**Hand-over after the visit to the regional emergency service**

They want a small electric quadcopter that brings a first aid bag with a defibrillator to people before the ambulance gets there. They fly from their own stations and repair the machines themselves. They would take 120 a year. It is a mid-priced purchase: price counts, but so does a machine that stands idle for want of a part.

**What it carries.** Their packed bag weighs 3 kg and measures about 245 mm wide, 245 mm high and 180 mm deep, with a padded floor. On top is a stiff eye, 15 mm thick, with an opening 12 x 11 mm. Later kits may weigh up to 5 kg. An untrained bystander must get the bag off quickly after landing, and must be able to make sure that the rotors can't start.

**Flight.**
- 30 minutes with 5 kg on board.
- Take-off mass under 25 kg.
- Ready to fly, no more than 1.8 m along either side, for their landing pads.
- Streets, lawns and slopes up to 15 degrees; landings will be rough.
- Light rain, and dusk, when people below must see it.

**Transport.** It travels in a car boot, in a space 720 x 720 mm and 600 mm high. One person gets it ready without tools.

**Energy.** Their charging cabinets take 44.4 V lithium packs. Crews change the battery on site, by hand and without tools.

**Contact.** A doctor in the control room speaks over the mobile network, first to people under the machine as it comes down, then to people standing round it. The pilot needs a picture from the air.

**Repairs.** A station technician with hand tools must be able to change a propeller, a leg or a damaged arm.

The designer's answer:

**What the flight asks for**

The mass budget is 15.8 kg without the bag, so 20.8 kg with 5 kg on board. That weighs 204 N, or 51 N a rotor in hover. I size each rotor for 99 N, 1.9 times hover, to leave thrust for gusts and control. My landing case is 3 g on one skid: 612 N, or 306 N a strut.

**1. Rotors: large and slow**

Motors stand on a 1,200 mm diagonal, 849 mm from their neighbours. Propellers of 736 mm leave 112 mm between tips and make the aircraft 1.58 m along a side.

Ideal hover power is 51^1.5 / √(2 × 1.225 × 0.425) = 357 W a rotor. With losses I estimate 2,250 W in all. Power rises as the diameter falls: 560 mm propellers would take about 2,960 W, or 1,480 Wh in half an hour, more than the battery below holds.

**2. Motors: direct drive**

A gearbox would add wear and noise. A bought 85 x 18 mm stator, wound for 100 rpm a volt, gives 0.0955 N m an ampere: 2.4 N m at 25 A steady and 3.5 N m at 37 A peak. If full thrust takes the peak, hover takes 3.5 × 51/99 = 1.8 N m.

Two 6901 bearings carry the shaft. A head on the shaft, above the bell, and a cap under the lower bearing take the lift, so neither press fit nor glue carries it alone.

**3. Packing: arms that fold sideways**

Rigid arms fail: the motors alone span 849 + 96 = 945 mm. Arms that come off would have their power contacts made afresh at every call. Arms that fold up would stand over 800 mm high. Arms that fold down would leave the lock alone to hold up motor and propeller in every hard landing.

With an upright hinge, thrust doesn't turn the joint. Motor torque does, with 3.5 N m, or 74 N across the 47.5 mm between hinge and lock. The thrust moment, 99 N × 0.32 m = 32 N m, goes through the faces and both pins. Taken from the arm's axis to the top of the face, 20 mm, it makes 1.6 kN, some 800 N a pin.

- A quarter-turn shaft, cut to a half round, locks a tongue. A sprung cross pin rests in a 0.4 mm detent.
- The arms swing 130 degrees round the body, with the blades laid back along them. The plan is then about 640 mm square.
- Both halves are milled from 7075, bonded and riveted to 30 x 1.5 mm tubes of 6061.
- At the pin hole in the outer clamp the tube carries 99 × 0.473 = 47 N m. Over 912 mm³ that is 51 MPa, and about three times that at the hole's edge, still below yield. Fatigue there isn't shown and has to be worked out.

**4. Centre frame: two plates and eight clamps**

Two 2.5 mm plates of 7075 lie 40 mm apart, with two clamps an arm between them. A one-piece milled frame would waste most of its billet. The upper plate is open in the middle, so the power board lifts out without disturbing the arms.

**5. Battery under the hull, bag under the battery**

A battery on top would make the aircraft lower, but would cover the satellite receiver and put hands between the propellers. Here it slides out to the front on side rails, and an index plunger holds it.

Twelve 30 Ah cells in series give 44.4 V and 1,332 Wh. Hover for 30 minutes takes 1,125 Wh and leaves 16 %. Hover draws 51 A through a plug rated at 70 A; four motors at their 37 A peak draw 148 A, which is nearly all that cells and plug allow for moments, 150 A.

The bag's eye hangs on a 6 mm rod in a fork. Pulling a knob 27 mm frees it. A powered release would add a way to drop the bag in flight.

**6. Legs that a technician can rebuild**

Four struts lean out 20 degrees to skids 492 mm apart. At the socket's mouth the landing case gives 306 × sin 20° × 0.402 = 42 N m, or 253 MPa in a 16 x 1 mm tube, without counting on the tray. That is too near the yield of 6061, so the struts are 7075. At the bolt hole, 9 mm further up, 27.5 N m remain: 165 MPa, and three times that at its edge, about the yield of 7075. The bolt must be turned a quarter round the strut, off the stretched side. Welded legs would be stiffer, but a bent tube would scrap the whole leg.

**7. Voice, picture and lights**

A horn loudspeaker beside the left leg tilts from straight down to level. Even with all its 0.4 kg at the mouth it would need 0.4 N m; the servo gives 0.55 N m steadily. A modem on the strut brings the doctor's voice. A camera hangs under the nose, and each arm ends in a red lamp.

**8. Electronics, leads and safety**

- The flight controller and its shelf, about 85 g, sit on four balls of 0.5 N/mm: √(2,000/0.085)/2π = 24 Hz. Loaded hover turns at about 46 Hz.
- A rocker at the back cuts the motors' supply only, so navigation stays alive. A bystander reaches it between propellers that can still start, so before release the flight controller must be made to cut that supply itself after touchdown. A false cut would drop the machine in flight; how it recognises a landing has to be worked out, and proved first in flights where it only records when it would cut.
- Leads run inside the arms and cross the fold in a 10 mm sleeve. Folding draws out about 50 mm; loose turns in the outer tube give 79 mm.
- The fold's bore is 19 mm. An arm's power plug, 17.5 mm across its corners, passes through it.

**Making 120 a year**

- Laser-cut aluminium: plates, tray, decks and levers. A new outline needs no tool.
- Sawn tube: skids and, drilled in jigs, arms, struts and braces.
- Milled or turned aluminium: fold halves, clamps, motor bodies and hubs.
- Turned steel, hardened and ground: motor shafts, hinge pins and lock shafts.
- Sawn extrusion: the pod clamps, whose section gives ring, lug and motor pad together.
- Sintered nylon: tees, tray brackets, controller cases, horn and, in a flame-retardant grade, battery case. Undercuts cost nothing there.
- Injection moulding: blades, lenses, canopy and hull. Blades need one repeatable shape; the hull is the hardest tool to justify at this volume. It is drafted to need no slides, and its side openings are cut afterwards.
- Bought: stators, magnets, bearings, speed controllers, cells, avionics, servo, horn driver, plugs and fasteners.

**Order of assembly**

1. Lay the lower plate with its saddles in the hull, and screw on the leg sockets.
2. Push in the arm stubs, add caps and upper plate, pin the stubs, then tighten the clamps.
3. Build motors and outer arms, pin the hinges and fit the locks.
4. Lower in the power board, connect it, then add avionics and canopy.
5. Build each leg as a ladder, bolt it in, and hang tray and horn.
6. Balance and fit the propellers, then add battery and bag.

**Check against the brief**

| Target | Verdict |
|---|---|
| 5 kg load | Met by calculation: 99 N a rotor against 51 N; thrust to be measured |
| 30 minutes | To be tested; 16 % reserve on estimated power, to be redone with the parachute |
| Under 25 kg | Met by the budget, 20.8 kg without the parachute; to be weighed with it |
| 1.8 m open | Met, 1.58 m |
| 720 x 720 x 600 mm packed | Met without the parachute, about 640 x 640 x 540 mm; height to be redone with it |
| 15 degree slope | Met standing still: even with the centre of gravity as high as the arms it tips only past 24 degrees |
| Rough landings | Open until the struts' bolts are turned, the lower plate is calculated, the legs are drop-tested and the kit is known to stand the blow |
| 44.4 V | Met, 12 × 3.7 V; whether plug and data line suit the cabinets is to be asked |
| Setting up and battery change without tools | Met by layout; to be timed |
| Quick bag release, safe rotors | Missed for the rotors, which are not yet safe to reach between; knob and switch provided; to be tried with untrained people |
| Voice, picture, visibility at dusk | To be tested |
| Light rain | Seals, drains and varnish provided; to be tested |
| Repairs with hand tools | Met by layout: all three are screwed or pinned; an arm also means lifting off canopy and avionics deck |
| Mid price | Not costed |
| No machine idle for want of a part | Not shown: delivery times and a stock of spares to be settled |

**Weak spots that stay open**

Each has to be settled before release. The model doesn't yet have the changes I name, the parachute and the flight controller's own cut of the motors' supply among them.

- The bag hangs 3 mm above level ground and will touch on slopes and uneven ground. Its padded floor has to take that, and the blow when the legs give in a hard landing. The service must say whether the kit stands it; if not, the legs must be longer.
- Lift bends the roots of the nylon blades, which soften when damp. They need a wet endurance test at full thrust.
- Four rotors can't make good the loss of one, and 20.8 kg would fall on whoever is below. Before release it needs a parachute that stops the rotors and fires by itself, but never once landed, and clear ground under it below the tested opening height; each added kilogram takes about 7 % more hover power. Until then the safety of people below is missed: the parachute's size, its trigger and a place clear of propellers and satellite receiver have to be worked out.
- Near an empty battery, at about 40 V, the motors' no-load speed is 4,000 rpm. Full thrust needs about 3,870 rpm under load, so it won't be available. The thrust that remains has to be calculated, and the flight controller set to land while there is enough for gusts.
- The fold's seal takes up the pins' play only lightly; wear there needs watching. Folded arms aren't latched; they need a strap for the car.
- In the landing case each M4 screw of a leg socket carries at least 1.7 kN, and the lower plate bends locally round it. Its stress has to be calculated, and a doubler added if it yields. The legs need a drop test.
- The battery case is sintered from flame-retardant PA12, because plain PA12 goes on burning once a cell has lit it. Before release the grade's price has to be checked, and its toughness in a drop test.
- The battery's strap passes only 3 mm below the camera. A lifted strap would catch, so the camera must sit higher.

design.py (build123d, millimetres) builds the pieces and their assembly, and ends with product, the parts list, where each made piece names the folder of its shop programs. Its other words: bodies: what moves as one, the first standing still; joins: how the copies of a body hold; joints: a tree, each at 0 in the pose drawn; stops: copies that meet at the end of a range; followers: pushed along until they touch; springs: their two ends; cables: drawn only; order: each copy with the way it comes from, and how far; show: about six seconds of the product at work; carries: the load of its use; yearly: how many are made in a year; spec: the ratings, loads, sizes and flows of such a product; drives: what moves each axis; tools: tool points with their payload; balances: it walks, flies, swims or balances. Part 1 of 4:

FILE: design.py
"""Medical delivery quadcopter: four sideways-folding arms, a cased battery, a loudspeaker horn and a first aid bag."""

import functools
import math

from build123d import *


# Layout
ROTOR_R = 600  # centre to rotor axis
ARM_Z = 455  # height of the arms' axes
ARM_ANGLES = (-45, 45, 135, 225)  # front right, rear right, rear left, front left
HUB_ANGLES = (-94, -25, 29, -53)
TUBE_D, TUBE_WALL = 30, 1.5
STUB_R, FOLD_R, TUBE_END_R = 68, 280, 622  # where the stub starts, the arm parts and its tube ends
TAP_DRILL = {3: 2.5, 4: 3.3, 5: 4.2}
PITCH = {3: 0.5, 4: 0.7, 5: 0.8, 6: 1}
M2_CLEAR, M3_CLEAR, M4_CLEAR, M3_SINK = 2.4, 3.4, 4.5, 6.8
M3_CLINCH, M3_INSERT, M4_INSERT = 4.2, 4, 5  # holes for clinch nuts and heat-set inserts
PILOT_22, PILOT_29 = 1.7, 2.3  # for 2.2 and 2.9 screws in nylon
RIVET_HOLE, RIVET_SEAT = 3.3, 8

# Centre frame
PLATE_T = 2.5
PLATE_PLAN = (108, 46, 134, 26)  # half size, half flat, reach along an arm, half width there
CLAMP_W, CLAMP_H, CLAMP_T, CLAMP_GAP, CLAMP_LEAD_IN = 46, 20, 10, 0.3, 1
CLAMP_RS, CLAMP_BOLT_Y = (77, 127), 19
LOWER_Z, UPPER_Z = ARM_Z - CLAMP_H - PLATE_T, ARM_Z + CLAMP_H  # undersides of the plates
DECK_Z = UPPER_Z + PLATE_T
COVER_SCREW_R = 97  # hull and canopy screws, along each arm
SPACER_AT = (102, 28)
BOARD_POSTS = [(64, 20), (64, -20), (-64, 20), (-64, -20), (21, 52), (-21, 52)]
BOARD_T, POST_H, POST_HOLE = 2, 8, 3.2
BOARD_Z = LOWER_Z + POST_H
BOARD_X, BOARD_Y, BOARD_WING, BOARD_CORNER = 72, 60, 28, 37
SOCKET_R, XT60_PITCH, XT60_PIN = 29, 7.2, 2.7  # pins of the arm sockets
TERMINALS, TERMINAL_W, TERMINAL_H = [(-8.5, 40), (8.5, 40)], 10, 6  # the battery's minus and plus are bolted on here
TERMINAL_HOLE, TERMINAL_PIN, TERMINAL_PITCH = 5.3, 1.85, 4.43
BATTERY_LUG, PHASE_LUG = (5.3, 11, 2, 20.5, 6.8), (3.2, 5.5, 0.8, 12, 3.8)  # hole, palm's width and thickness, reach, barrel
LAMP_PLUG = (20, 43)
PLUGS = {"horn": (-66, -8), "radio": (-66, 8), "modem": (-58, -8), "servo": (-58, 8), "controller": (58, 0), "switch": (66, 8)}
BATTERY_WAY, CAMERA_WAY, SIDE_WAY = (0, 92, 25), (24, -88, 12), (-84, -30, 20)  # holes in the floor: x, y, diameter
GROMMETS = {25: (19, 31), 12: (8, 16), 20: (15, 25)}  # for each hole: bore, flange
CABLE_WAYS = [BATTERY_WAY, CAMERA_WAY, SIDE_WAY]
DAMPERS = [(x, y) for x in (-37, 37) for y in (-26, 26)]
DAMPER_H, DAMPER_D, DAMPER_HOLE, SHELF_T = 8, 11, 6, 2
HATCH = [(74, 30, 3), (66, 30, 3), (30, 62, 3)]  # a quarter of the opening through which the power board lifts out
DECK_PLAN, DECK_SCREWS = [(44, 34, 8), (36.5, 48, 8), (36.5, 89, 4)], [(x, y) for x in (-32, 32) for y in (-84, 84)]
AVIONICS_Z = DECK_Z + SHELF_T
RECEIVER_Y, RADIO_Y = -63, 62
GASKET_PLAN, GASKET_W, GASKET_T, GASKET_SQUEEZE = (97, 56, 112, 16), 6, 3, 1.2

# Hull and canopy: height, then the plan as for the plates
SKIN = [(417, 112, 46, 131, 22), (430, 119, 49, 141, 26), (461, 121, 50, 142, 27), (481, 117, 50, 141, 27), (502, 100, 50, 129, 9), (510, 68, 34, 88, 6)]
SKIN_WALL, RIB_T, DRAFT = 2, 1.5, 0.8
HULL_Z, FLOOR_Z = SKIN[0][0], 422
SEAM_Z, SEAM_RISE, SEAM_GAP = SKIN[2][0], 16, 0.3
BELLY_D, BELLY_T, BELLY_SCREW_R, BELLY_WAY, BELLY_PILOT_DEPTH = 100, 1.5, 45, 82, 9.5
LEG_WAY = (97.7, 30.4, 25.2)  # place, length and width
VENTS, VENT_PITCH, VENT_L, VENT_W, VENT_Z = 8, 7, 22, 2.4, -11
MEMBRANE_L, MEMBRANE_W, MEMBRANE_T = 62, 28, 0.3  # behind the vents
PORT_Y, PORT_Z, PORT_D = 35, 437, 6  # in the left wall
HULL_RIBS = (-70, -50, -30, -13, 13, 30, 50, 70)
CAMERA_AT, EAR_X, EAR_T = (0, -113, 412), 7, 3.4  # its tilt screw
SWITCH_X, SWITCH_DROP, SWITCH_HOLE, CORNER_D = 36, 14, (19.2, 13.1), 2  # for a 19.2 x 12.9 rocker on the slope

# Arm fold, from the parting face
HINGE_X, HINGE_Y, HINGE_D, KNUCKLE_R = 6, -24, 6, 6
KNUCKLE_Z, FORK_Z, FOLD_PLAY, FORK_RELIEF = 12, 22, 0.1, 0.3
FOLD_RANGE = 130
RIB_ZS, RIB_GROOVE, RIB_DEPTH, RIB_CUTTER, RIB_ARC = (-8, -4, 0, 4, 8), 2, 1, 16, (205, 295)
LOCK_X, LOCK_Y, LOCK_D, LUG_R, LUG_Z = 7, 23.5, 6, 7, 17
TONGUE_Z, NOTCH_D, LOCK_TURN, LOCK_LEAD_IN = 6, 6.03, 90, 2.65
STOP_PIN_D, STOP_PIN_Z, STOP_PIN_ANGLE, DETENT = 2, 15.5, 135, 0.4  # when locked, the pin lies this deep in a groove
STOP_FLOOR_Z = STOP_PIN_Z - STOP_PIN_D / 2 + DETENT
DETENT_RAMP = 20  # degrees: the slope on which the pin leaves the groove
DETENT_RUN = DETENT / math.tan(math.radians(DETENT_RAMP))
LOCK_SPRING, SPRING_SEAT_D, SPRING_SEAT_Z = (1.2, 9, 3, 12.6), 9.5, -9.5  # wire, outside, active coils, free length: 46 N as fitted
LEVER_ANGLE, LEVER_L, LEVER_T, LEVER_Z, LEVER_FLAT = 61, 21, 3, -21.5, 2.3
SOCKET_D, COLLAR_D, GLUE_BORE = 37, 40, 30.2
CABLE_BORE, CABLE_ROUND, LOOM_D, LOOM_X0, LOOM_X1 = 19, 3, 10, -50, 100  # the leads cross the fold in a sleeve
FOLD_SEAL_DEPTH = 1.5  # of the groove for an O-ring 27 x 2 in the root's face
GRIP_FLUTES, GRIP_X, GRIP_DEPTH, GRIP_CUTTER = 36, 23, 0.25, 12
ROOT_L, ROOT_HEAD, COLLAR_L, COLLAR_HEAD, SEAT_X = 55, 8, 70, 14, 6
HEAD_FILLET = 3.2
ROOT_RIVETS, COLLAR_RIVETS, ANTENNA_X, ANTENNA_THREAD, ANTENNA_PITCH = (-45, -19), (26, 50), -31, 6, 0.75

# Pod, from the rotor axis on the tube's axis
POD_X0, POD_X1, POD_D = -38, 36, 37
PAD_Z0, PAD_Z1, PAD_W, PAD_R, WEB_W = 15.5, 20, 56, 42, 24
POD_LUG_W, POD_LUG_Z, POD_LUG_X0, POD_LUG_X1, POD_SLIT = 16, -28, -30, 26, 1.5
POD_LUG_ROOT_R, POD_LUG_END_R = 4.2, 4.5
POD_SCREWS, POD_SCREW_Z, POD_RIVET_X = (-23, -2, 19), -23.5, -33
POD_FLATS, POD_FLAT_W, POD_FLAT_Y = (-21, -6, 9, 24), 10, 16.7
MOTOR_SCREWS = [(x, y) for x in (-14, 14) for y in (-23, 23)]
PILOT_D, PILOT_H, PILOT_DEPTH = 24, 1.5, 1.8
CASE_X0, CASE_X1, CASE_W, CASE_Z0, CASE_Z1, CASE_WALL = -149, -48.5, 36, 17, 33, 2
BAND_X, BAND_W, BAND_D, BAND_SCREW_Y, CASE_SLEEVE_D = -143, 8, 36, 20.5, 33
LID_SCREWS = [(x, y) for x in (-144, -53.5) for y in (-13, 13)]
LID_T, FIN_H, FIN_X0, FIN_X1, FIN_W, FIN_YS, FIN_GAP, LID_HOLE = 3, 3, -139, -110, 24, (-7, 0, 7), 4, 2.5
WAY_X, WAY_L, WAY_W = -124, 32, 15  # the leads rise from the tube here
DRAIN_X, DRAIN_D = -160, 3  # under the tube
PHASE_YS, PHASE_Z, PHASE_D, PHASE_HOLE = (-7, 0, 7), 30.4, 3, 4
DRIVE_X0, DRIVE_X1, DRIVE_W, DRIVE_H, DRIVE_PAD_T, LEDGE_X, PHASE_SCREW_X = -106, -58, 26, 13, 1.3, -71, -65  # the speed controller
CASE_FLOOR_Z, LEDGE_Z = CASE_Z0 + CASE_WALL, PHASE_Z - PHASE_LUG[-1] / 2
LAMP_BOARD_D, LAMP_BOARD_T, LAMP_SCREW_Y = 27, 1.6, 9.5
HOLDER_FLANGE, HOLDER_TOP, LENS_TOP, LENS_FLUTES = 3, 9, 18, 12
LENS_R, LENS_BORE_R, SEAL_Z, SEAL_GROOVE_R, SEAL_GROOVE_W = 19, 15.2, 5.7, 13.6, 2.7  # for an O-ring 27 x 2
LENS_RIM_Z, LAMP_TOP = HOLDER_FLANGE + 0.3, HOLDER_TOP + LAMP_BOARD_T
LENS_SEAT_Z = LAMP_TOP + 2  # of the screws' sealing washers

# Motor, from the tube's axis
BASE_D, BASE_FOOT_D, BASE_RIM_Z, BASE_TOP_Z, BASE_FLOOR_Z, SKIRT_WALL = 96, 64, 26, 39, 28, 1.2
TOWER_D, TOWER_FOOT_D, TOWER_TOP_Z = 32, 36, 56.5
BASE_VENTS, BASE_VENT_R, BASE_VENT_W, BASE_VENT_ARC, VENT_ANGLE = 6, 39, 10, 30, 30
BEARING_D, BEARING_OD, BEARING_W, BEARING_ZS = 12, 24, 6, (26, 47)  # 6901
CLIP_Z, CLIP_GROOVE_D, CLIP_GROOVE_W = 53, 25.2, 1.3  # DIN 472, 24
STATOR_D, STATOR_Z, STATOR_H, STATOR_SEAT_Z, END_TURN, SLOTS, POLES = 85, 37, 18, 40, 2.3, 36, 42
RING_D, RING_BORE, RING_Z0, RING_Z1, RING_LIP_D, RING_LIP_Z = 94, 90.6, 36.5, 58.5, 92.4, 39.5  # its lip runs inside the base's skirt
BELL_D, BELL_RIM_Z, BELL_UNDER_Z, BELL_SPIGOT_Z, BELL_BOSS_D, BELL_TOP_Z = 95, 60, 58, 55.5, 34, 65
BELL_VENTS, BELL_VENT_R, BELL_VENT_W, BELL_VENT_ARC = 6, 32, 14, 22
SHAFT_SEAT_D, SHAFT_HEAD_D, SHAFT_HEAD_H, SHAFT_PRESS = 15, 17, 2, 0.04
BEARING_BORE, JOURNAL_D = BEARING_OD + 0.02, BEARING_D - 0.02  # the rings slide on by hand and are bonded with retaining compound
WAVE_OD, WAVE_BORE, WAVE_T, WAVE_H = 15.6, 12.8, 0.2, 0.9  # the washer that preloads them
CAP_D, CAP_T = 15.5, 2

# Propeller, 29 x 11 inch
HUB_L, HUB_W, HUB_T, HUB_GAP, HUB_PLATE_T, HUB_SCREW_R, HUB_BORE, HUB_PILOT_DEPTH = 80, 32, 7, 8.2, 3, 12, 13, 2.1
PIVOT_R, PIVOT_HOLE, SLEEVE_D, WASHER_T = 28, 4.1, 7, 1
NUT_SLOT_L, NUT_SLOT_W, NUT_SLOT_DEPTH = 13, 7.2, 4  # holds an M4 lock nut
BLADE_ROOT_R, BLADE_ROOT_T, BLADE_NECK, BLADE_FLARE, BLADE_RANGE = 12, 6, 14, 4, 90
BLADE_NOSE = 0.8  # how far the round of the leading edge stands out, at most
BLOCK_W, BLOCK_CORNER = 28, 2
neck_half = lambda x: BLADE_ROOT_R / math.cos(math.radians(BLADE_FLARE)) + x * math.tan(math.radians(BLADE_FLARE))
BLOCK_L = 2 * (PIVOT_R - neck_half(BLOCK_W / 2 - BLOCK_CORNER))  # the folded blade's neck stops on it
# from the pivot: width, thickness at the edges, greatest thickness, pitch angle, camber
BLADE = [(BLADE_NECK, 2 * neck_half(BLADE_NECK), BLADE_ROOT_T, BLADE_ROOT_T, 0, 0), (34, 31, 4, 5.6, 6, 0.3), (56, 42, 2, 5, 15, 1), (82, 51, 1.2, 4.5, 20.5, 1.8), (112, 53, 1, 4.2, 18, 2),
         (145, 52, 1, 4, 15, 2), (180, 48, 1, 3.6, 12.5, 1.8), (215, 43, 1, 3.2, 11, 1.6), (250, 37, 1, 2.8, 9.5, 1.3), (280, 32, 1, 2.5, 8.5, 1.1), (305, 27, 1, 2.2, 8, 0.8), (325, 21, 1, 1.8, 7.5, 0.5), (340, 11, 1, 1.4, 7.5, 0.2)]

# Landing gear; lengths run up a strut from the skid's axis
SKID_X, SKID_Z, SKID_D, SKID_L, FOOT_D, FOOT_L = 246, 14, 18, 420, 28, 32
LEG_ANGLE, LEG_Y, STRUT_D, BRACE_D, GEAR_WALL = 20, 61, 16, 14, 1
STRUT_S0, STRUT_S1, BRACE_S, STRUT_BOLT_HOLE = 17, 428, 138, 3.2
TEE_WALL, TEE_PINCH_S, TEE_BOLT_S, BRACE_BOLT, BRACE_END, TEE_SLIT = 3, 13.5, 26, 20, 10.5, 1.5
LEG_SOCKET_S, LEG_SOCKET_D, LEG_MOUTH_D, LEG_BOLT_S, LEG_SCREW_Y = 402, 24, 20, 411, 6.5
LEG_TOP_S = (LOWER_Z - SKID_Z) / math.cos(math.radians(LEG_ANGLE))
LEG_TOP_X = SKID_X - LEG_TOP_S * math.sin(math.radians(LEG_ANGLE))
SLEEVE_S0, SLEEVE_S1, SLEEVE_OD, PINCH_X, PINCH_W = 284, 320, 22, 14.5, 11
MODEM_S, MODEM_L, MODEM_W, MODEM_T, TIE_SS, PLUG_S = 208, 100, 26, 14, (194, 232), 338

# Tray, battery and hanger
TRAY_Z, TRAY_T = 269, 3
TRAY_HALF = [(88, -62, 8), (106, -73, 8), (138, -73, 5), (138, -50, 5), (106, -50, 4), (96, -30, 8), (96, 30, 8), (106, 50, 4), (138, 50, 5), (138, 73, 5), (106, 73, 8), (90, 88, 8), (62, 114, 8)]
TRAY_SCREW_XS, TRAY_SLOT_X, TRAY_SLOT_L, TRAY_SLOT_YS = (115, 131), 57, 52, (-44, 0, 44, 84)
PACK_W, PACK_L, PACK_H, PACK_WALL, PACK_EDGE = 192, 240, 98, 2, 6
PACK_Z = TRAY_Z + TRAY_T
CROSS_W, CROSS_H, CROSS_DEPTH = 34, 23, 1.5
RAIL_Z0, RAIL_Z1, RAIL_OUT, RAIL_PLAY, RAIL_TAPER = 6, 12, 3.5, 0.7, 16
GUIDE_Y, GUIDE_W, GUIDE_H, GUIDE_FLARE = 84, 9, 22, 3
CELL_W, CELL_L, CELL_T, CELL_ROWS = 87, 187, 11, 6
TAB_W, TAB_L, TAB_T, TAB_PITCH = 18, 12, 0.3, 28
PAD_T, PAD_GAP, LEAF_T = 8, 6.5, 3  # foam, the gap that it is squeezed into, and the foam between the cells
FOAM_W, FOAM_L, SIDE_PAD_H, END_PAD_H, FOAM_CORNER, TAB_WINDOW = 172, 180, 78, 88, 6, (20, 72, 1)
PACK_INSIDE = PACK_L / 2 - PACK_WALL - CROSS_DEPTH
CELL_X, CELL_Y = CELL_W / 2 + 0.2, CELL_L / 2 + PAD_GAP - PACK_INSIDE
CELL_ZS = [PACK_WALL + PAD_GAP + k * (CELL_T + LEAF_T) for k in range(CELL_ROWS)]
TAB_XS = [side * CELL_X + dx for side in (-1, 1) for dx in (-TAB_PITCH / 2, TAB_PITCH / 2)]
TABS = [(x, z + CELL_T / 2) for x in TAB_XS for z in CELL_ZS]
MANAGER_Y, MANAGER_T, MANAGER_H, MANAGER_POST = CELL_Y + CELL_L / 2 + PAD_GAP, 2, 86, 4  # the management board
MANAGER_SCREWS = [(side * CELL_X, z) for side in (-1, 1) for z in (21, 77)]
PACK_SEAM_Y = MANAGER_Y + MANAGER_T
LAP_L, LAP_SCREW_ZS, LAP_X = 8, (34, 84), PACK_W / 2 - PACK_WALL - 0.2
OUTLET_Z, OUTLET_W, OUTLET_T, OUTLET_L, PLUG_L, PLUG_NOSE, PLUG_PITCH = 59, 36, 17, 27, 26, 12, 18  # AS150U, in the right wall
OUTLET_Y = PACK_SEAM_Y + OUTLET_T / 2
BUTTON_Y, BUTTON_Z, BUTTON_D, GAUGE_Y, GAUGE_H, GAUGE_PITCH = 97, 19, 12, 108, 18, 4
STRAP_X, STRAP_Y, STRAP_W, STRAP_T, STRAP_BOSS, STRAP_RISE = 70, -14, 22, 3, 6, 4
LATCH_AT, LATCH_D, LATCH_PITCH, LATCH_PIN, LATCH_TRAVEL, LATCH_THREAD, LATCH_RAMP = (44, 102), 10, 1, 5, 5, 17, 11  # an index plunger
HANGER_W, HANGER_D, HANGER_H, HANGER_GAP, HANGER_ROOF, HANGER_CORNER = 52, 40, 19, 16, 4, 4
HANGER_SCREWS, BAG_PIN_Z = [(x, y) for x in (-19, 19) for y in (-14, 14)], 256.5
RELEASE_D, RELEASE_Y0, RELEASE_Y1, RELEASE_TRAVEL, RELEASE_THREAD, KNOB_D = 6, -18, 136, 27, 10, 20  # the rod that the bag hangs on
RELEASE_SPRING, RELEASE_SEAT_Y, RELEASE_END_Y, RELEASE_SCREWS = (0.8, 8.8, 28, 120), 104, 112, [(0, 56), (0, 104)]  # 9 N as fitted
CLIP_T, CLIP_SEAT_D, CLIP_SEAT_W = 0.7, 5, 0.9  # DIN 6799, 5

# Loudspeaker, from its tilt axis
HORN_X, HORN_Y, HORN_Z, HORN_ANGLE = -200, -2, 311, 16
NECK_D, NECK_H, HORN_TOP_D, HORN_MOUTH_D, HORN_SQUARE, HORN_L, HORN_WALL = 60, 22, 68, 85, 70, 98, 2
HORN_SHOULDER = 34  # the full diameter begins here
DRIVER_CAP_D, DRIVER_CAP_TOP, DRIVER_D, DRIVER_Z, FLANGE_TOP, DRIVER_SCREW_R, FLUTES = 80, 43, 54, 14, 20, 32.5, 18
DRIVER_TOP, DRIVER_PAD_D, DRIVER_PAD_T, LEAD_Z, LEAD_HOLE, LEAD_BORE = 39, 40, 3, 26, 10, 6
WHIP_AT, WHIP_L, WHIP_HOLE = (-31, -14), 50, 4
BRACKET_T, BRACKET_Y, BRACKET_BEND = 3, 47, 3
SERVO_HOLES = [(x, y) for x in (-34.85, 14.65) for y in (-5, 5)]  # standard servo case
SERVO_Y, HUB_SCREW_Y = BRACKET_Y + 2.5, 32

# Bag: height, half width, half depth, corner radius. It hangs to the level of the skids, and its floor is padded.
BAG = [(3, 106, 72, 16), (9, 115, 81, 20), (24, 120, 87, 23), (55, 122, 89, 24), (95, 122, 89, 26), (135, 121, 86, 28), (170, 119, 81, 30), (200, 115, 72, 30), (222, 102, 58, 30), (238, 72, 40, 26), (247, 30, 18, 14)]
BAG_WALL, BAG_PAD_T = 6, 16

LOW = (Align.CENTER, Align.CENTER, Align.MIN)
CUT = Mode.SUBTRACT


def outline(points):
    """A face within the points; a third number rounds that corner."""
    area = sum(a[0] * b[1] - a[1] * b[0] for a, b in zip(points, points[1:] + points[:1]))
    points = points if area > 0 else points[::-1]
    corners, edges = [Vector(p[:2]) for p in points], []
    ends = [[c, c] for c in corners]
    for k, (c, point) in enumerate(zip(corners, points)):
        if len(point) > 2:
            back, on = (corners[k - 1] - c).normalized(), (corners[(k + 1) % len(corners)] - c).normalized()
            half = math.acos(back.dot(on)) / 2
            ends[k] = [c + way * (point[2] / math.tan(half)) for way in (back, on)]
            edges.append(Edge.make_three_point_arc(ends[k][0], c + (back + on).normalized() * (point[2] / math.sin(half) - point[2]), ends[k][1]))
        else:
            edges.append(None)
    lines = [Edge.make_line(a[1], b[0]) for a, b in zip(ends, ends[1:] + ends[:1])]
    return Face(Wire([e for pair in zip(edges, lines) for e in pair if e]))


def half_section(points, axis="Z"):
    """The face to revolve, from (radius, place along the axis)."""
    return Plane.XZ * outline(points) if axis == "Z" else outline([(p[1], p[0], *p[2:]) for p in points])


def rod(d, start, end):
    way = Vector(end) - Vector(start)
    return Solid.make_cylinder(d / 2, way.length, Plane(start, z_dir=way))


def slab(x0, x1, y0, y1, z0, z1):
    return Solid.make_box(abs(x1 - x0), abs(y1 - y0), abs(z1 - z0), Plane((min(x0, x1), min(y0, y1), min(z0, z1))))


def tapped(size, at, way, depth):
    """A blind tapped hole: the thread, and the tap drill three pitches deeper."""
    at, way = Vector(at), Vector(way)
    return rod(size, at - way, at + way * depth).fuse(rod(TAP_DRILL[size], at, at + way * (depth + 3 * PITCH[size])))


def polar(r, angle, side=0):
    c, s = math.cos(math.radians(angle)), math.sin(math.radians(angle))
    return (r * c - side * s, r * s + side * c)


def mirrored(quarter):
    """A whole outline from the corners of its first quarter."""
    half = quarter + [(-x, y, r) for x, y, r in quarter[::-1]]
    return half + [(-x, -y, r) for x, y, r in half]


def on_arms(r, sides=(0,)):
    return [polar(r, angle, side) for angle in ARM_ANGLES for side in sides]


def plan(half, flat, reach, wide, inset=0):
    """The body's sixteen corners: four flats, and a short face toward each arm."""
    half, flat, reach, wide = half - inset, flat - inset / 10, reach - inset, wide - inset / 3
    return [p for a in range(0, 360, 90) for p in (polar(half, a, -flat), polar(half, a, flat), polar(reach, a + 45, -wide), polar(reach, a + 45, wide))]


SPACERS = [polar(SPACER_AT[0], a, SPACER_AT[1]) for a in range(0, 360, 90)]
LEG_SCREWS = [(sx * LEG_TOP_X, sy * LEG_Y + dy) for sx in (1, -1) for sy in (-1, 1) for dy in (-LEG_SCREW_Y, LEG_SCREW_Y)]
CLAMP_BOLTS = [p for r in CLAMP_RS for p in on_arms(r, (-CLAMP_BOLT_Y, CLAMP_BOLT_Y))]
BELLY_SCREWS = on_arms(BELLY_SCREW_R)
HUB_SCREWS = on_arms(HUB_SCREW_R)
TRAY_SCREWS = [(sx * x, sy * LEG_Y) for sx, sy in ((1, -1), (1, 1), (-1, -1), (-1, 1)) for x in TRAY_SCREW_XS]
LAMP_SCREWS = [(0, -LAMP_SCREW_Y), (0, LAMP_SCREW_Y)]
DRIVER_SCREWS = [polar(DRIVER_SCREW_R, a) for a in (60, 180, 300)]
LEG = Pos(SKID_X, 0, SKID_Z) * Rot(0, -LEG_ANGLE, 0)  # z runs up the right leg


# Centre frame
def make_lower_plate():
    with BuildPart() as plate:
        with BuildSketch():
            add(outline([(*p, 4) for p in plan(*PLATE_PLAN)]))
            Circle(42, mode=CUT)
            for places, d in ((CLAMP_BOLTS + LEG_SCREWS, M4_CLEAR), (on_arms(COVER_SCREW_R) + BOARD_POSTS, M3_CLINCH), (SPACERS, M3_CLEAR), *[([(x, y)], d) for x, y, d in CABLE_WAYS]):
                with Locations(*places):
                    Circle(d / 2, mode=CUT)
            with Locations((0, -66)):
                RectangleRounded(44, 26, 8, mode=CUT)
        extrude(amount=PLATE_T)
    return plate.part


def make_upper_plate():
    with BuildPart() as plate:
        with BuildSketch():
            add(outline([(*p, 4) for p in plan(*PLATE_PLAN)]))
            add(outline(mirrored(HATCH)), mode=CUT)
            for places, d in ((CLAMP_BOLTS, M4_CLEAR), (on_arms(COVER_SCREW_R) + DECK_SCREWS, M3_CLINCH), (SPACERS + on_arms(CLAMP_RS[1]), M3_CLEAR)):
                with Locations(*places):
                    Circle(d / 2, mode=CUT)
        extrude(amount=PLATE_T)
    return plate.part


def make_avionics_deck():
    """Bridges the upper plate's opening; the leads rise on both sides of it."""
    with BuildPart() as deck:
        with BuildSketch():
            add(outline(mirrored(DECK_PLAN)))
            RectangleRounded(56, 66, 10, mode=CUT)
            for places, d in ((DECK_SCREWS, M3_CLEAR), (DAMPERS, DAMPER_HOLE), ([(0, RECEIVER_Y), (0, RADIO_Y)], 20)):
                with Locations(*places):
                    Circle(d / 2, mode=CUT)
        extrude(amount=SHELF_T)
    return deck.part


def clamp_half(bolt_hole):
    """Half a clamp, about the tube's axis; its lead-in faces outward."""
    r, x = TUBE_D / 2, CLAMP_T / 2
    with BuildPart() as half:
        add(slab(-x, x, -CLAMP_W / 2, CLAMP_W / 2, CLAMP_GAP, CLAMP_H))
        revolve(half_section([(0, -x), (r, -x), (r, x - CLAMP_LEAD_IN), (r + CLAMP_LEAD_IN, x), (0, x)], "X"), Axis.X, mode=CUT)
        with Locations((0, -CLAMP_BOLT_Y, CLAMP_H), (0, CLAMP_BOLT_Y, CLAMP_H)):
            Hole(bolt_hole / 2)
    return half.part


def make_clamp_saddle():
    """Tapped through, for a screw from each plate."""
    return clamp_half(4)


def make_clamp_cap():
    """A screw through its crown pins the tube."""
    with BuildPart() as cap:
        add(clamp_half(M4_CLEAR))
        with Locations((0, 0, CLAMP_H)):
            Hole(3 / 2)
    return cap.part


def make_controller_shelf():
    with BuildPart() as shelf:
        with BuildSketch():
            RectangleRounded(86, 64, 6)
            with Locations(*DAMPERS):
                Circle(DAMPER_HOLE / 2, mode=CUT)
            RectangleRounded(36, 22, 6, mode=CUT)
        extrude(amount=SHELF_T)
    return shelf.part


def make_canopy_gasket():
    """Keeps rain that enters at the seam off the avionics; the hull below is drained, and its board is varnished."""
    with BuildPart() as gasket:
        extrude(outline([(*p, 10) for p in plan(*GASKET_PLAN)]), GASKET_T)
        extrude(outline([(*p, 5) for p in plan(*GASKET_PLAN, GASKET_W)]), GASKET_T, mode=CUT)
    return gasket.part


def make_power_board():
    quarter = [(BOARD_X, BOARD_WING, 3), (BOARD_CORNER, BOARD_WING, 2), (BOARD_WING, BOARD_CORNER, 2), (BOARD_WING, BOARD_Y, 3)]
    with BuildPart() as board:
        extrude(outline(mirrored(quarter)), BOARD_T)
        with Locations(*[(x, y, BOARD_T) for x, y in BOARD_POSTS]):
            Hole(POST_HOLE / 2)
        with Locations(*[(x, y, BOARD_T) for x, y in on_arms(SOCKET_R, (-XT60_PITCH / 2, XT60_PITCH / 2))]):
            Hole(XT60_PIN / 2)
        with Locations(*[(x, y, BOARD_T) for x, y in TERMINALS]):
            Hole(TERMINAL_HOLE / 2)
            with GridLocations(TERMINAL_PITCH, TERMINAL_PITCH, 3, 3):
                Hole(TERMINAL_PIN / 2)
    return board.part


# Hull and canopy, about the arms' height
def belt(row, inset=0, lift=0):
    """The sixteen corners of a row of the skin; on the seam, those over the arms lie higher."""
    z, *sizes = row
    rise = SEAM_RISE if z == SEAM_Z else 0
    return [Vector(x, y, z + lift - ARM_Z + rise * (k % 4 > 1)) for k, (x, y) in enumerate(plan(*sizes, inset))]


def faceted(belts):
    """The solid through the belts, in flat facets."""
    facets = [belts[0], belts[-1]]
    for one, other in zip(belts, belts[1:]):
        for k in range(16):
            a, b, c, d = one[k], one[(k + 1) % 16], other[(k + 1) % 16], other[k]
            flat = abs((b - a).cross(d - a).normalized().dot(c - a)) < 1e-6
            facets += [[a, b, c, d]] if flat else [[a, b, c], [a, c, d]] if (k % 4 == 1) == (c.Z + d.Z > a.Z + b.Z) else [[a, b, d], [b, c, d]]
    return Solid(Shell([Face(Wire.make_polygon(corners)) for corners in facets]))


FLOOR_ROW = [u + (v - u) * (FLOOR_Z + SKIN_WALL - HULL_Z) / (SKIN[1][0] - HULL_Z) for u, v in zip(*SKIN[:2])]
HULL_OUTSIDE, HULL_INSIDE = [belt(row) for row in SKIN[:3]], [belt(row, SKIN_WALL) for row in (FLOOR_ROW, *SKIN[1:3])]
CANOPY_OUTSIDE = [belt(SKIN[2], 0, SEAM_GAP), *[belt(row) for row in SKIN[3:]]]
CANOPY_INSIDE = [belt(SKIN[2], SKIN_WALL, SEAM_GAP), belt(SKIN[3], SKIN_WALL, -0.5), belt(SKIN[4], SKIN_WALL / 2, -SKIN_WALL), belt(SKIN[5], 0, -SKIN_WALL)]
ARM_FACE, ARM_COLLAR_D, ARM_WAY = SKIN[2][3] + 2, 39, TUBE_D + 1
NOSE_SLOPE = math.degrees(math.atan2(SKIN[2][1] - SKIN[1][1], SEAM_Z - SKIN[1][0]))
SWITCH = Pos(SWITCH_X, SKIN[2][1], SEAM_Z) * Rot(-90 - NOSE_SLOPE, 0, 0) * Pos(0, SWITCH_DROP, 0)  # z points out of the rear wall
wall_at = lambda z: SKIN[1][1] + (z - SKIN[1][0]) * math.tan(math.radians(NOSE_SLOPE))
MEMBRANE = Pos(0, SKIN_WALL - wall_at(ARM_Z + VENT_Z), ARM_Z + VENT_Z) * Rot(NOSE_SLOPE - 90, 0, 0)  # z points in from the nose
PORT = Pos(-wall_at(PORT_Z), PORT_Y, PORT_Z) * Rot(0, -90 - NOSE_SLOPE, 0)  # z points out of the left wall
SWITCH_AT = (SWITCH_X, SWITCH.position.Z - ARM_Z + 0.05)
SWITCH_CORNERS = [(SWITCH_AT[0] + sx * (SWITCH_HOLE[0] / 2 - 0.4), SWITCH_AT[1] + sz * (SWITCH_HOLE[1] / 2 - 0.4)) for sx, sz in ((-1, -1), (1, -1), (1, 1), (-1, 1))]


def tapered(at, length, width, z0, z1, turn=0, rounded=True):
    """A boss, rib or core pin of that size at z0, which its draft narrows toward z1."""
    with BuildSketch(mode=Mode.PRIVATE) as section:
        if length == width:
            Circle(width / 2)
        else:
            (SlotOverall if rounded else Rectangle)(length, width)
    upright = Solid.extrude_taper(section.face(), (0, 0, abs(z1 - z0)), DRAFT)
    return Pos(*at, z0) * Rot(0, 0, turn) * Rot(0 if z1 > z0 else 180, 0, 0) * upright


def vent_outlines():
    with BuildSketch(Plane.XZ.offset(112), mode=Mode.PRIVATE) as vents:
        with Locations((0, VENT_Z)), GridLocations(VENT_PITCH, 0, VENTS, 1):
            SlotOverall(VENT_L, VENT_W, rotation=90)
    return vents.sketch


def make_hull(machined=True):
    base, floor, seat, top = (z - ARM_Z for z in (HULL_Z, FLOOR_Z, LOWER_Z, SEAM_Z + SEAM_RISE))
    inside, arms = floor + SKIN_WALL, [Rot(0, 0, angle) for angle in ARM_ANGLES]
    _, cy, cz = Vector(CAMERA_AT) - Vector(0, 0, ARM_Z)
    legs = [(sx * LEG_WAY[0], sy * LEG_Y) for sx in (-1, 1) for sy in (-1, 1)]
    openings = [((0, 0), BELLY_WAY, BELLY_WAY), *[(at, d, d) for *at, d in CABLE_WAYS], *[(at, *LEG_WAY[1:]) for at in legs]]
    with BuildPart() as pockets:  # the underside is ribbed along the arms
        add(faceted([belt(SKIN[0], SKIN_WALL), belt(SKIN[0], SKIN_WALL + 0.3, floor - base)]))
        add([tapered(polar(y, angle + 90), 300, RIB_T, floor, base, angle, rounded=False) for angle in (45, -45) for y in HULL_RIBS], mode=CUT)
        add([tapered(at, length + 4, width + 4, floor, base) for at, length, width in openings], mode=CUT)
        add([tapered(at, d, d, floor, base) for places, d in ((on_arms(COVER_SCREW_R), 11), (BELLY_SCREWS, 7)) for at in places], mode=CUT)
    with BuildPart() as rib:
        extrude(Plane.XZ * outline([(130.5, base), (136, base), (ARM_FACE - 0.7, base + 12), (ARM_FACE - 0.45, -14), (140.3, -14), (140.3, base + 13)]), 2, both=True)
        add(tapered((135, 0), 30, 2.6, -14, base, rounded=False), mode=Mode.INTERSECT)
    with BuildPart() as collar:  # drafted up and down from the arm's axis
        add(rod(ARM_COLLAR_D, (140.5, 0, 0), (ARM_FACE, 0, 0)))
        extrude(Plane.XZ * outline([(140.5, -20), (ARM_FACE - 0.3, -20), (ARM_FACE, 0), (ARM_FACE - 0.3, 20), (140.5, 20)]), 20, both=True, mode=Mode.INTERSECT)
        extrude(Plane.XZ * outline([(140.5, 0), (SKIN[2][3] + 0.3, 0), (SKIN[2][3], top), (140.5, top)]), ARM_COLLAR_D / 2, both=True)
    with BuildPart() as ear:  # for the camera
        extrude(Plane.YZ * outline([(cy - 5, cz - 5, 4), (cy + 5.2, cz - 5, 4), (cy + 5.4, floor + 1), (cy - 1.2, floor + 1), (cy - 4.8, base + 13), (cy - 5.4, base + 13)]), 2, both=True)
        add(tapered((0, cy), 30, EAR_T + 0.4, base + 13, cz - 5, 90, rounded=False), mode=Mode.INTERSECT)
    with BuildPart() as hull:
        add(faceted(HULL_OUTSIDE + HULL_INSIDE[::-1]))
        add([pocket for pocket in pockets.solids() if pocket.volume > 30], mode=CUT)
        add([arm * collar.part for arm in arms] + [arm * Pos(0, y, 0) * rib.part for arm in arms for y in (-12, -6, 0, 6, 12)])  # a collar round each arm, and ribs under it
        add([Pos(x, 0, 0) * ear.part for x in (-EAR_X, EAR_X)] + [tapered(at, LEG_WAY[1] + 4, LEG_WAY[2] + 4, floor, base) for at in legs])
        add([tapered(at, 11, 11, inside, seat) for at in on_arms(COVER_SCREW_R)])  # the lower plate lies on these
        add([tapered(at, 7, 7, inside, base + BELLY_PILOT_DEPTH + 1.5) for at in BELLY_SCREWS])
        add([tapered(at, length, width, base, inside) for at, length, width in openings], mode=CUT)
        add([hole for at in on_arms(COVER_SCREW_R) for hole in (tapered(at, 7.2, 7.2, base, seat - 3), rod(M3_CLEAR, (*at, seat - 3), (*at, seat)))], mode=CUT)
        add([tapered(at, PILOT_29 + 0.2, PILOT_29 + 0.2, base, base + BELLY_PILOT_DEPTH) for at in BELLY_SCREWS], mode=CUT)
        if machined:
            add([arm * rod(ARM_WAY, (ARM_FACE - 7, 0, 0), (ARM_FACE + 1, 0, 0)) for arm in arms], mode=CUT)
            extrude(vent_outlines(), 12, mode=CUT)
            with BuildSketch(Plane.XZ.offset(-125)):
                with Locations(SWITCH_AT):
                    Rectangle(*SWITCH_HOLE)
                with Locations(*SWITCH_CORNERS):
                    Circle(CORNER_D / 2)
            extrude(amount=10, mode=CUT)
            add(rod(M3_CLEAR, (-12, cy, cz), (12, cy, cz)), mode=CUT)
            add(Pos(0, 0, -ARM_Z) * PORT * rod(PORT_D, (0, 0, -SKIN_WALL - 1), (0, 0, 1)), mode=CUT)
    return hull.part


def make_canopy():
    deck, top = DECK_Z - ARM_Z, SKIN[-1][0] - ARM_Z
    edge = deck + GASKET_T - GASKET_SQUEEZE
    gasket_belt = lambda z, inset: belt((z + ARM_Z, *GASKET_PLAN), inset)
    with BuildPart() as inner:  # screw bosses, and the rib that presses the gasket
        add(faceted([gasket_belt(edge, 2.4), gasket_belt(top, 2.05)]))
        add(faceted([gasket_belt(edge, 3.6), gasket_belt(top, 3.95)]), mode=CUT)
        add([tapered(at, 12, 12, top, deck) for at in on_arms(COVER_SCREW_R)])
        add(faceted([[(a + b) / 2 for a, b in zip(*pair)] for pair in zip(CANOPY_OUTSIDE[1:], CANOPY_INSIDE[1:])]).fuse(slab(-111, 111, -111, 111, deck, SKIN[3][0] - ARM_Z)), mode=Mode.INTERSECT)
    with BuildPart() as canopy:
        add(faceted(CANOPY_OUTSIDE[::-1] + CANOPY_INSIDE))
        add(inner.part)
        add([hole for at in on_arms(COVER_SCREW_R) for hole in (tapered(at, 8.2, 8.2, top, deck + 3), rod(M3_CLEAR, (*at, deck), (*at, deck + 3)))], mode=CUT)
    return canopy.part


def make_belly_cover():
    with BuildPart() as cover:
        with BuildSketch():
            Circle(BELLY_D / 2)
            with Locations(*BELLY_SCREWS):
                Circle(3.2 / 2, mode=CUT)
        extrude(amount=BELLY_T)
    return cover.part


# Arms
STUB_L = FOLD_R - SEAT_X - STUB_R
ARM_TUBE_R = FOLD_R + SEAT_X
ARM_TUBE_L = TUBE_END_R - ARM_TUBE_R
# holes through one wall: place along the tube, the way out, diameter
STUB_HOLES = [(CLAMP_RS[1] - STUB_R, (0, 0, 1), 3.1), (FOLD_R + ANTENNA_X - STUB_R, (0, 0, -1), 6.5), *[(FOLD_R + x - STUB_R, (0, s, 0), RIVET_HOLE) for x in ROOT_RIVETS for s in (-1, 1)]]
ARM_TUBE_HOLES = [(ROTOR_R + DRAIN_X - ARM_TUBE_R, (0, 0, -1), DRAIN_D), *[(x - SEAT_X, (0, 0, 1), RIVET_HOLE) for x in COLLAR_RIVETS], *[(ROTOR_R + POD_RIVET_X - ARM_TUBE_R, (0, s, 0), RIVET_HOLE) for s in (-1, 1)]]
STRUT_HOLES = [(s - STRUT_S0, (0, 0, z), STRUT_BOLT_HOLE) for s in (TEE_BOLT_S, LEG_BOLT_S) for z in (-1, 1)]
BRACE_L = 2 * (LEG_Y - BRACE_END)
BRACE_HOLES = [(x, (0, 0, z), STRUT_BOLT_HOLE) for x in (BRACE_BOLT - BRACE_END, BRACE_L - BRACE_BOLT + BRACE_END) for z in (-1, 1)]


def tube(d, wall, length, holes=()):
    with BuildPart() as piece:
        with BuildSketch(Plane.YZ):
            Circle(d / 2)
            Circle(d / 2 - wall, mode=CUT)
        extrude(amount=length)
        for x, way, hole in holes:
            add(rod(hole, (x, 0, 0), Vector(x, 0, 0) + Vector(way) * d), mode=CUT)
    return piece.part


def make_stub_tube():
    return tube(TUBE_D, TUBE_WALL, STUB_L, STUB_HOLES)


def make_arm_tube():
    with BuildPart() as arm:
        add(tube(TUBE_D, TUBE_WALL, ARM_TUBE_L, ARM_TUBE_HOLES))
        with BuildSketch():
            with Locations((ROTOR_R + WAY_X - ARM_TUBE_R, 0)):
                SlotOverall(WAY_L, WAY_W)
        extrude(amount=TUBE_D, mode=CUT)
    return arm.part


def head_outline(lugs):
    """A fold half seen along the arm: the collar with lugs (y0, y1, z0, z1), blended into it."""
    with BuildSketch() as head:
        Circle(COLLAR_D / 2)
        for y0, y1, z0, z1 in lugs:
            with Locations(((y0 + y1) / 2, (z0 + z1) / 2)):
                Rectangle(y1 - y0, z1 - z0)
        on_collar = [v for v in head.vertices() if abs(math.hypot(v.X, v.Y) - COLLAR_D / 2) < 0.01 and abs(v.Y) > 1]
        fillet(on_collar, HEAD_FILLET)
    return head.sketch


ROOT_PROFILE = [(GLUE_BORE / 2 + 0.6, -ROOT_L), (SOCKET_D / 2 - 1, -ROOT_L), (SOCKET_D / 2, 1 - ROOT_L), (SOCKET_D / 2, -ROOT_HEAD)]
ROOT_BORE = [(GLUE_BORE / 2 + 0.6, -ROOT_L), (GLUE_BORE / 2, 0.6 - ROOT_L), (GLUE_BORE / 2, -SEAT_X), (CABLE_BORE / 2, -SEAT_X), (CABLE_BORE / 2, 0, CABLE_ROUND), (SOCKET_D / 2, 0), (SOCKET_D / 2, 1)]
FORK_Y0, FORK_Y1, TONGUE_Y0, TONGUE_Y1 = HINGE_Y - KNUCKLE_R, HINGE_Y + KNUCKLE_R, LOCK_Y + 0.2, LOCK_Y + LUG_R
FORK_IN, LUG_IN = KNUCKLE_Z + FOLD_PLAY, TONGUE_Z + FOLD_PLAY
ROOT_LUGS = [(FORK_Y0, -14, -FORK_Z, FORK_Z), (10, TONGUE_Y1, -TONGUE_Z, TONGUE_Z)]
COLLAR_LUGS = [(FORK_Y0, 0, -KNUCKLE_Z, KNUCKLE_Z), (0, TONGUE_Y1, LUG_IN, LUG_Z), (0, TONGUE_Y1, -LUG_Z, -LUG_IN)]
RELIEF_Y, TONGUE_L, TONGUE_NOSE, TONGUE_CORNER = -17.5, 15, 1, 4


def make_fold_root():
    """The half on the stub: a fork for the hinge pin, and a notched tongue for the lock. The seal in its face keeps rain out and presses the shut fold against both pins, which takes up their play."""
    with BuildPart() as root:
        extrude(Plane.YZ * head_outline(ROOT_LUGS), -ROOT_HEAD)
        revolve(half_section([(0, -ROOT_L), *ROOT_PROFILE[1:], (0, -ROOT_HEAD)], "X"), Axis.X)
        revolve(half_section([(0, -ROOT_L), *ROOT_BORE, (0, 1)], "X"), Axis.X, mode=CUT)
        add(Plane.YZ * ring(2 * (SEAL_GROOVE_R + SEAL_GROOVE_W), 2 * SEAL_GROOVE_R, -FOLD_SEAL_DEPTH, 0), mode=CUT)
        extrude(Plane.YZ * outline([(FORK_Y0, -FORK_IN), (RELIEF_Y, -FORK_IN, HEAD_FILLET), (RELIEF_Y, FORK_IN, HEAD_FILLET), (FORK_Y0, FORK_IN)]), -FORK_RELIEF, mode=CUT)
        for z in (FORK_IN, -FORK_Z):
            with BuildSketch(Plane.XY.offset(z)):
                with Locations((HINGE_X, HINGE_Y)):
                    Circle(KNUCKLE_R)
                    Rectangle(HINGE_X, 2 * KNUCKLE_R, align=(Align.MAX, Align.CENTER))
                    Circle(HINGE_D / 2, mode=CUT)
            extrude(amount=FORK_Z - FORK_IN)
        with BuildSketch():
            add(outline([(0, TONGUE_Y0), (TONGUE_L - TONGUE_NOSE, TONGUE_Y0), (TONGUE_L, TONGUE_Y0 + TONGUE_NOSE), (TONGUE_L, TONGUE_Y1, TONGUE_CORNER), (0, TONGUE_Y1)]))
            with Locations((LOCK_X, LOCK_Y)):
                Circle(NOTCH_D / 2, mode=CUT)
        extrude(amount=TONGUE_Z, both=True)
        for x in ROOT_RIVETS:
            add(rod(RIVET_HOLE, (x, -SOCKET_D, 0), (x, SOCKET_D, 0)), mode=CUT)
        add(rod(ANTENNA_THREAD, (ANTENNA_X, 0, 0), (ANTENNA_X, 0, -SOCKET_D)), mode=CUT)  # antenna seat; it drains the rear arms
    return root.part


COLLAR_PROFILE = [(GLUE_BORE / 2 + 0.6, COLLAR_L), (SOCKET_D / 2 - 0.5, COLLAR_L), (COLLAR_D / 2, COLLAR_L - 8), (COLLAR_D / 2, COLLAR_HEAD)]
COLLAR_BORE = [(GLUE_BORE / 2 + 0.6, COLLAR_L), (GLUE_BORE / 2, COLLAR_L - 0.6), (GLUE_BORE / 2, SEAT_X), (CABLE_BORE / 2, SEAT_X), (CABLE_BORE / 2, 0, CABLE_ROUND), (SOCKET_D / 2, 0), (SOCKET_D / 2, -1)]
# the knuckle's flank meets the edge of the fork's floor when the arm is folded
FLANK_ANGLE = 180 + math.degrees(math.atan2(KNUCKLE_R, HINGE_X + FORK_RELIEF) - math.acos(KNUCKLE_R / math.hypot(KNUCKLE_R, HINGE_X + FORK_RELIEF))) + FOLD_RANGE
FLANK_START = (HINGE_X + polar(KNUCKLE_R, FLANK_ANGLE)[0], HINGE_Y + polar(KNUCKLE_R, FLANK_ANGLE)[1])
FLANK_END = (COLLAR_HEAD, FLANK_START[1] - (COLLAR_HEAD - FLANK_START[0]) / math.tan(math.radians(FLANK_ANGLE)))


def collar_plan():
    """The collar's head from above: the knuckle's round and flank, and the round of the lock's lugs."""
    with BuildSketch() as top:
        with BuildLine():
            Line((0, LOCK_Y), (0, HINGE_Y))
            ThreePointArc((0, HINGE_Y), (HINGE_X, FORK_Y0), FLANK_START)
            Polyline(FLANK_START, FLANK_END, (COLLAR_HEAD, LOCK_Y))
            ThreePointArc((COLLAR_HEAD, LOCK_Y), (LOCK_X, TONGUE_Y1), (0, LOCK_Y))
        make_face()
    return top.sketch


# the quarter in which the lock's cross pin swings
STOP_RECESS = [(LOCK_X + x, LOCK_Y - math.sqrt(2) + y) for x, y in (polar(12, STOP_PIN_ANGLE), (0, 0), polar(12, STOP_PIN_ANGLE - LOCK_TURN))]
GRIP_CENTRES = [polar((COLLAR_D + GRIP_CUTTER) / 2 - GRIP_DEPTH, 360 * k / GRIP_FLUTES) for k in range(GRIP_FLUTES)]


def make_fold_collar():
    """The half on the arm: a ribbed knuckle, and two lugs that carry the lock."""
    with BuildPart() as detent:
        with BuildSketch(Plane.XZ.rotated((0, 0, STOP_PIN_ANGLE - 90))):
            SlotCenterPoint((DETENT_RUN / 2, STOP_PIN_Z + DETENT / 2), (0, STOP_PIN_Z), STOP_PIN_D)
        extrude(amount=-LUG_R - 1)
        Box(3 * LUG_R, 3 * LUG_R, STOP_FLOOR_Z, align=LOW, mode=Mode.INTERSECT)
    with BuildPart() as collar:
        extrude(Plane.YZ * head_outline(COLLAR_LUGS), COLLAR_HEAD)
        extrude(collar_plan(), COLLAR_D, both=True, mode=Mode.INTERSECT)
        revolve(half_section([(0, COLLAR_L), *COLLAR_PROFILE[1:], (0, COLLAR_HEAD)], "X"), Axis.X)
        revolve(half_section([(0, COLLAR_L), *COLLAR_BORE, (0, -1)], "X"), Axis.X, mode=CUT)
        add([rod(GRIP_CUTTER, (GRIP_X, *at), (COLLAR_L, *at)) for at in GRIP_CENTRES], mode=CUT)
        for z in RIB_ZS:
            with BuildSketch(Plane.XY.offset(z)):
                SlotArc(Edge.make_circle(KNUCKLE_R - RIB_DEPTH + RIB_CUTTER / 2, Plane((HINGE_X, HINGE_Y, 0)), *RIB_ARC), RIB_CUTTER)
            extrude(amount=RIB_GROOVE / 2, both=True, mode=CUT)
        extrude(Pos(0, 0, STOP_FLOOR_Z) * outline(STOP_RECESS), COLLAR_D, mode=CUT)
        with Locations((HINGE_X, HINGE_Y, 0), (LOCK_X, LOCK_Y, 0)):
            Cylinder(HINGE_D / 2, 2 * COLLAR_D, mode=CUT)
        with Locations((LOCK_X, LOCK_Y, 0)):
            add(detent.part, mode=CUT)
            add(rod(SPRING_SEAT_D, (0, 0, -LUG_Z), (0, 0, SPRING_SEAT_Z)), mode=CUT)
        with Locations(*[(x, 0, COLLAR_D / 2) for x in COLLAR_RIVETS]):
            CounterBoreHole(RIVET_HOLE / 2, RIVET_SEAT / 2, (COLLAR_D - SOCKET_D) / 2, COLLAR_D / 2)
    return collar.part


PIN_R = HINGE_D / 2 - 0.02
PIN_PROFILE = [(PIN_R - 0.5, -FORK_Z - 3), (PIN_R, -FORK_Z - 2.5), (PIN_R, FORK_Z), (4.5, FORK_Z), (4.5, FORK_Z + 2)]
PIN_GROOVE = (CLIP_SEAT_D, -FORK_Z - 0.05 - CLIP_SEAT_W, -FORK_Z - 0.05)

def make_hinge_pin():
    with BuildPart() as pin:
        revolve(half_section([(0, PIN_PROFILE[0][1]), *PIN_PROFILE, (0, PIN_PROFILE[-1][1])]), Axis.Z)
        d, z0, z1 = PIN_GROOVE
        revolve(half_section([(d / 2, z0), (HINGE_D, z0), (HINGE_D, z1), (d / 2, z1)]), Axis.Z, mode=CUT)
    return pin.part


LOCK_TOP_Z, LOCK_FOOT_Z, LOCK_NOTCH_Z, LOCK_THREAD = 18.5, LEVER_Z + 0.2, TONGUE_Z + DETENT + 0.4, 7
LOCK_PROFILE = [(PIN_R, LOCK_FOOT_Z), (PIN_R, LOCK_TOP_Z - 0.5), (PIN_R - 0.5, LOCK_TOP_Z)]


def make_lock_shaft():
    """Cut away to a half round where the tongue passes; a flat on its leading edge draws the fold shut against its seal"""
    with BuildPart() as shaft:
        revolve(half_section([(0, LOCK_FOOT_Z), *LOCK_PROFILE, (0, LOCK_TOP_Z)]), Axis.Z)
        add(slab(-LOCK_D, 0, -LOCK_D, LOCK_D, -LOCK_NOTCH_Z, LOCK_NOTCH_Z), mode=CUT)
        add(slab(-LOCK_D, LOCK_D, LOCK_LEAD_IN, LOCK_D, -LOCK_NOTCH_Z, LOCK_NOTCH_Z), mode=CUT)
        add(slab(-LOCK_D, -LEVER_FLAT, -LOCK_D, LOCK_D, LOCK_FOOT_Z, LEVER_Z + LEVER_T), mode=CUT)
        add(tapped(3, (0, 0, LOCK_FOOT_Z), (0, 0, 1), LOCK_THREAD), mode=CUT)
        add(rod(STOP_PIN_D, (*polar(-LOCK_D, STOP_PIN_ANGLE), STOP_PIN_Z), (*polar(LOCK_D, STOP_PIN_ANGLE), STOP_PIN_Z)), mode=CUT)
    return shaft.part


LOCK_SPRING_L, LOCK_LIFT = SPRING_SEAT_Z - LEVER_Z - LEVER_T, -LUG_Z - LEVER_Z - LEVER_T


def coil_spring(sizes, length):
    wire, outside, *_ = sizes
    return ring(outside, outside - 2 * wire, 0, length)


def make_lock_spring():
    """It draws the stop pin into its detent, which takes about 25 N on the lever to leave"""
    return coil_spring(LOCK_SPRING, LOCK_SPRING_L)


def make_lock_lever():
    with BuildPart() as lever:
        with BuildSketch():
            Circle(6.2)
            add(Rot(0, 0, LEVER_ANGLE) * outline([(0, -5), (LEVER_L, -2.5, 2), (LEVER_L + 1, 2.5, 2), (0, 5)]))
            with BuildSketch(mode=CUT):
                Circle(LOCK_D / 2 + 0.1)
                with Locations((-LEVER_FLAT - 0.1, 0)):
                    Rectangle(LOCK_D, LOCK_D + 1, align=(Align.MAX, Align.CENTER), mode=CUT)
        extrude(amount=LEVER_T)
    return lever.part


# Pods
def pod_section():
    """The extruded profile: a ring, a lug under it and the motor's pad on top."""
    with BuildSketch() as profile:
        Circle(POD_D / 2)
        add(outline([(-WEB_W / 2, 0), (WEB_W / 2, 0), (WEB_W / 2, PAD_Z0), (PAD_W / 2, PAD_Z0), (PAD_W / 2, PAD_Z1), (-PAD_W / 2, PAD_Z1), (-PAD_W / 2, PAD_Z0), (-WEB_W / 2, PAD_Z0)]))
        add(outline([(-POD_LUG_W / 2, 0), (-POD_LUG_W / 2, POD_LUG_Z), (POD_LUG_W / 2, POD_LUG_Z), (POD_LUG_W / 2, 0)]))
        Circle(TUBE_D / 2, mode=CUT)
    return profile.sketch


def pod_side():
    """The pod from the side: its lugs are cut back at both ends."""
    low, root = POD_LUG_Z, -POD_D / 2
    return outline([(POD_X0, root), (POD_LUG_X0, root, POD_LUG_ROOT_R), (POD_LUG_X0, low, POD_LUG_END_R), (POD_LUG_X1, low, POD_LUG_END_R), (POD_LUG_X1, root, POD_LUG_ROOT_R), (POD_X1, root), (POD_X1, PAD_Z1), (POD_X0, PAD_Z1)])


def make_pod_clamp():
    with BuildPart() as pod:
        extrude(Plane.YZ.offset(POD_X0) * pod_section(), POD_X1 - POD_X0)
        extrude(Plane.XZ * pod_side(), PAD_W, both=True, mode=Mode.INTERSECT)
        add(slab(POD_X0, POD_X1, -POD_SLIT / 2, POD_SLIT / 2, POD_LUG_Z, 0), mode=CUT)
        with BuildSketch(Plane.XY.offset(PAD_Z0)):
            Circle(2 * PAD_R)
            Circle(PAD_R, mode=CUT)
        extrude(amount=PAD_Z1 - PAD_Z0, mode=CUT)
        with Locations(*[(x, side * (POD_FLAT_Y + 2), 0) for x in POD_FLATS for side in (-1, 1)]):  # ribs stand between these flats
            Box(POD_FLAT_W, 4, 20, mode=CUT)
        with Locations((0, 0, PAD_Z1)):
            Hole(PILOT_D / 2, PILOT_DEPTH)
        for x, y in MOTOR_SCREWS:
            add(rod(M4_CLEAR, (x, y, PAD_Z0), (x, y, PAD_Z1)), mode=CUT)
        for x in POD_SCREWS:
            add(rod(M3_CLEAR, (x, -POD_LUG_W, POD_SCREW_Z), (x, 0, POD_SCREW_Z)), mode=CUT)
            add(rod(3, (x, 0, POD_SCREW_Z), (x, POD_LUG_W, POD_SCREW_Z)), mode=CUT)
        add(rod(RIVET_HOLE, (POD_RIVET_X, -POD_D, 0), (POD_RIVET_X, POD_D, 0)), mode=CUT)
    return pod.part


def make_controller_case():
    """A trough on a sleeve, with a split band at its inner end."""
    half, end = CASE_W / 2, POD_X0 - 0.3
    with BuildPart() as case:
        extrude(Plane.YZ.offset(CASE_X0) * outline([(-11, 9), (11, 9), (half, CASE_Z0), (half, CASE_Z1), (-half, CASE_Z1), (-half, CASE_Z0)]), CASE_X1 - CASE_X0)
        add(slab(CASE_X1, end, -11, 11, 9, CASE_Z0 + 2))
        add(rod(CASE_SLEEVE_D, (BAND_X + BAND_W / 2 + 1, 0, 0), (end, 0, 0)))
        add(rod(BAND_D, (BAND_X - BAND_W / 2, 0, 0), (BAND_X + BAND_W / 2, 0, 0)))
        add(slab(BAND_X - BAND_W / 2, BAND_X + BAND_W / 2, 12, BAND_SCREW_Y + 3, 0, CASE_Z0))
        add(rod(TUBE_D + 0.3, (CASE_X0, 0, 0), (end, 0, 0)), mode=CUT)
        add(slab(BAND_X - BAND_W, BAND_X + BAND_W / 2 + 0.5, 0, CASE_W, 3.1, 5.1), mode=CUT)
        with BuildSketch(Plane.XY.offset(CASE_FLOOR_Z)):
            with Locations(((CASE_X0 + CASE_X1) / 2, 0)):
                RectangleRounded(CASE_X1 - CASE_X0 - 2 * CASE_WALL, CASE_W - 2 * CASE_WALL, 2)
            with Locations(*LID_SCREWS):
                Rectangle(6.5, 6.5, mode=CUT)
        extrude(amount=CASE_Z1, mode=CUT)
        with BuildSketch():
            with Locations((WAY_X, 0)):
                SlotOverall(WAY_L, WAY_W)
        extrude(amount=CASE_Z1, mode=CUT)
        with BuildSketch(Plane.YZ.offset(CASE_X1)):  # the phase leads are laid into these notches
            with Locations(*[(y, CASE_Z1) for y in PHASE_YS]):
                SlotCenterToCenter(2 * (CASE_Z1 - PHASE_Z), PHASE_D + 0.2, rotation=90)
        extrude(amount=-CASE_WALL, mode=CUT)
        with Locations(*[(x, y, CASE_Z1) for x, y in LID_SCREWS]):
            Hole(PILOT_22 / 2, 9)
        add(rod(M2_CLEAR, (BAND_X, BAND_SCREW_Y, 0), (BAND_X, BAND_SCREW_Y, 4)), mode=CUT)
        add(rod(PILOT_22, (BAND_X, BAND_SCREW_Y, 4), (BAND_X, BAND_SCREW_Y, 13)), mode=CUT)
    return case.part


def make_slot_liner():
    """Keeps the leads off the edges of the tube's slot"""
    floor = CASE_FLOOR_Z
    with BuildPart() as liner:
        for grow, z0, z1, mode in ((-0.5, 11, floor, Mode.ADD), (3, floor, floor + 1, Mode.ADD), (-3, 11, floor + 1, CUT)):
            with BuildSketch(Plane.XY.offset(z0)):
                SlotOverall(WAY_L + grow, WAY_W + grow)
            extrude(amount=z1 - z0, mode=mode)
        fillet(liner.faces().sort_by(Axis.Z)[-1].inner_wires()[0].edges(), 0.8)
    return liner.part
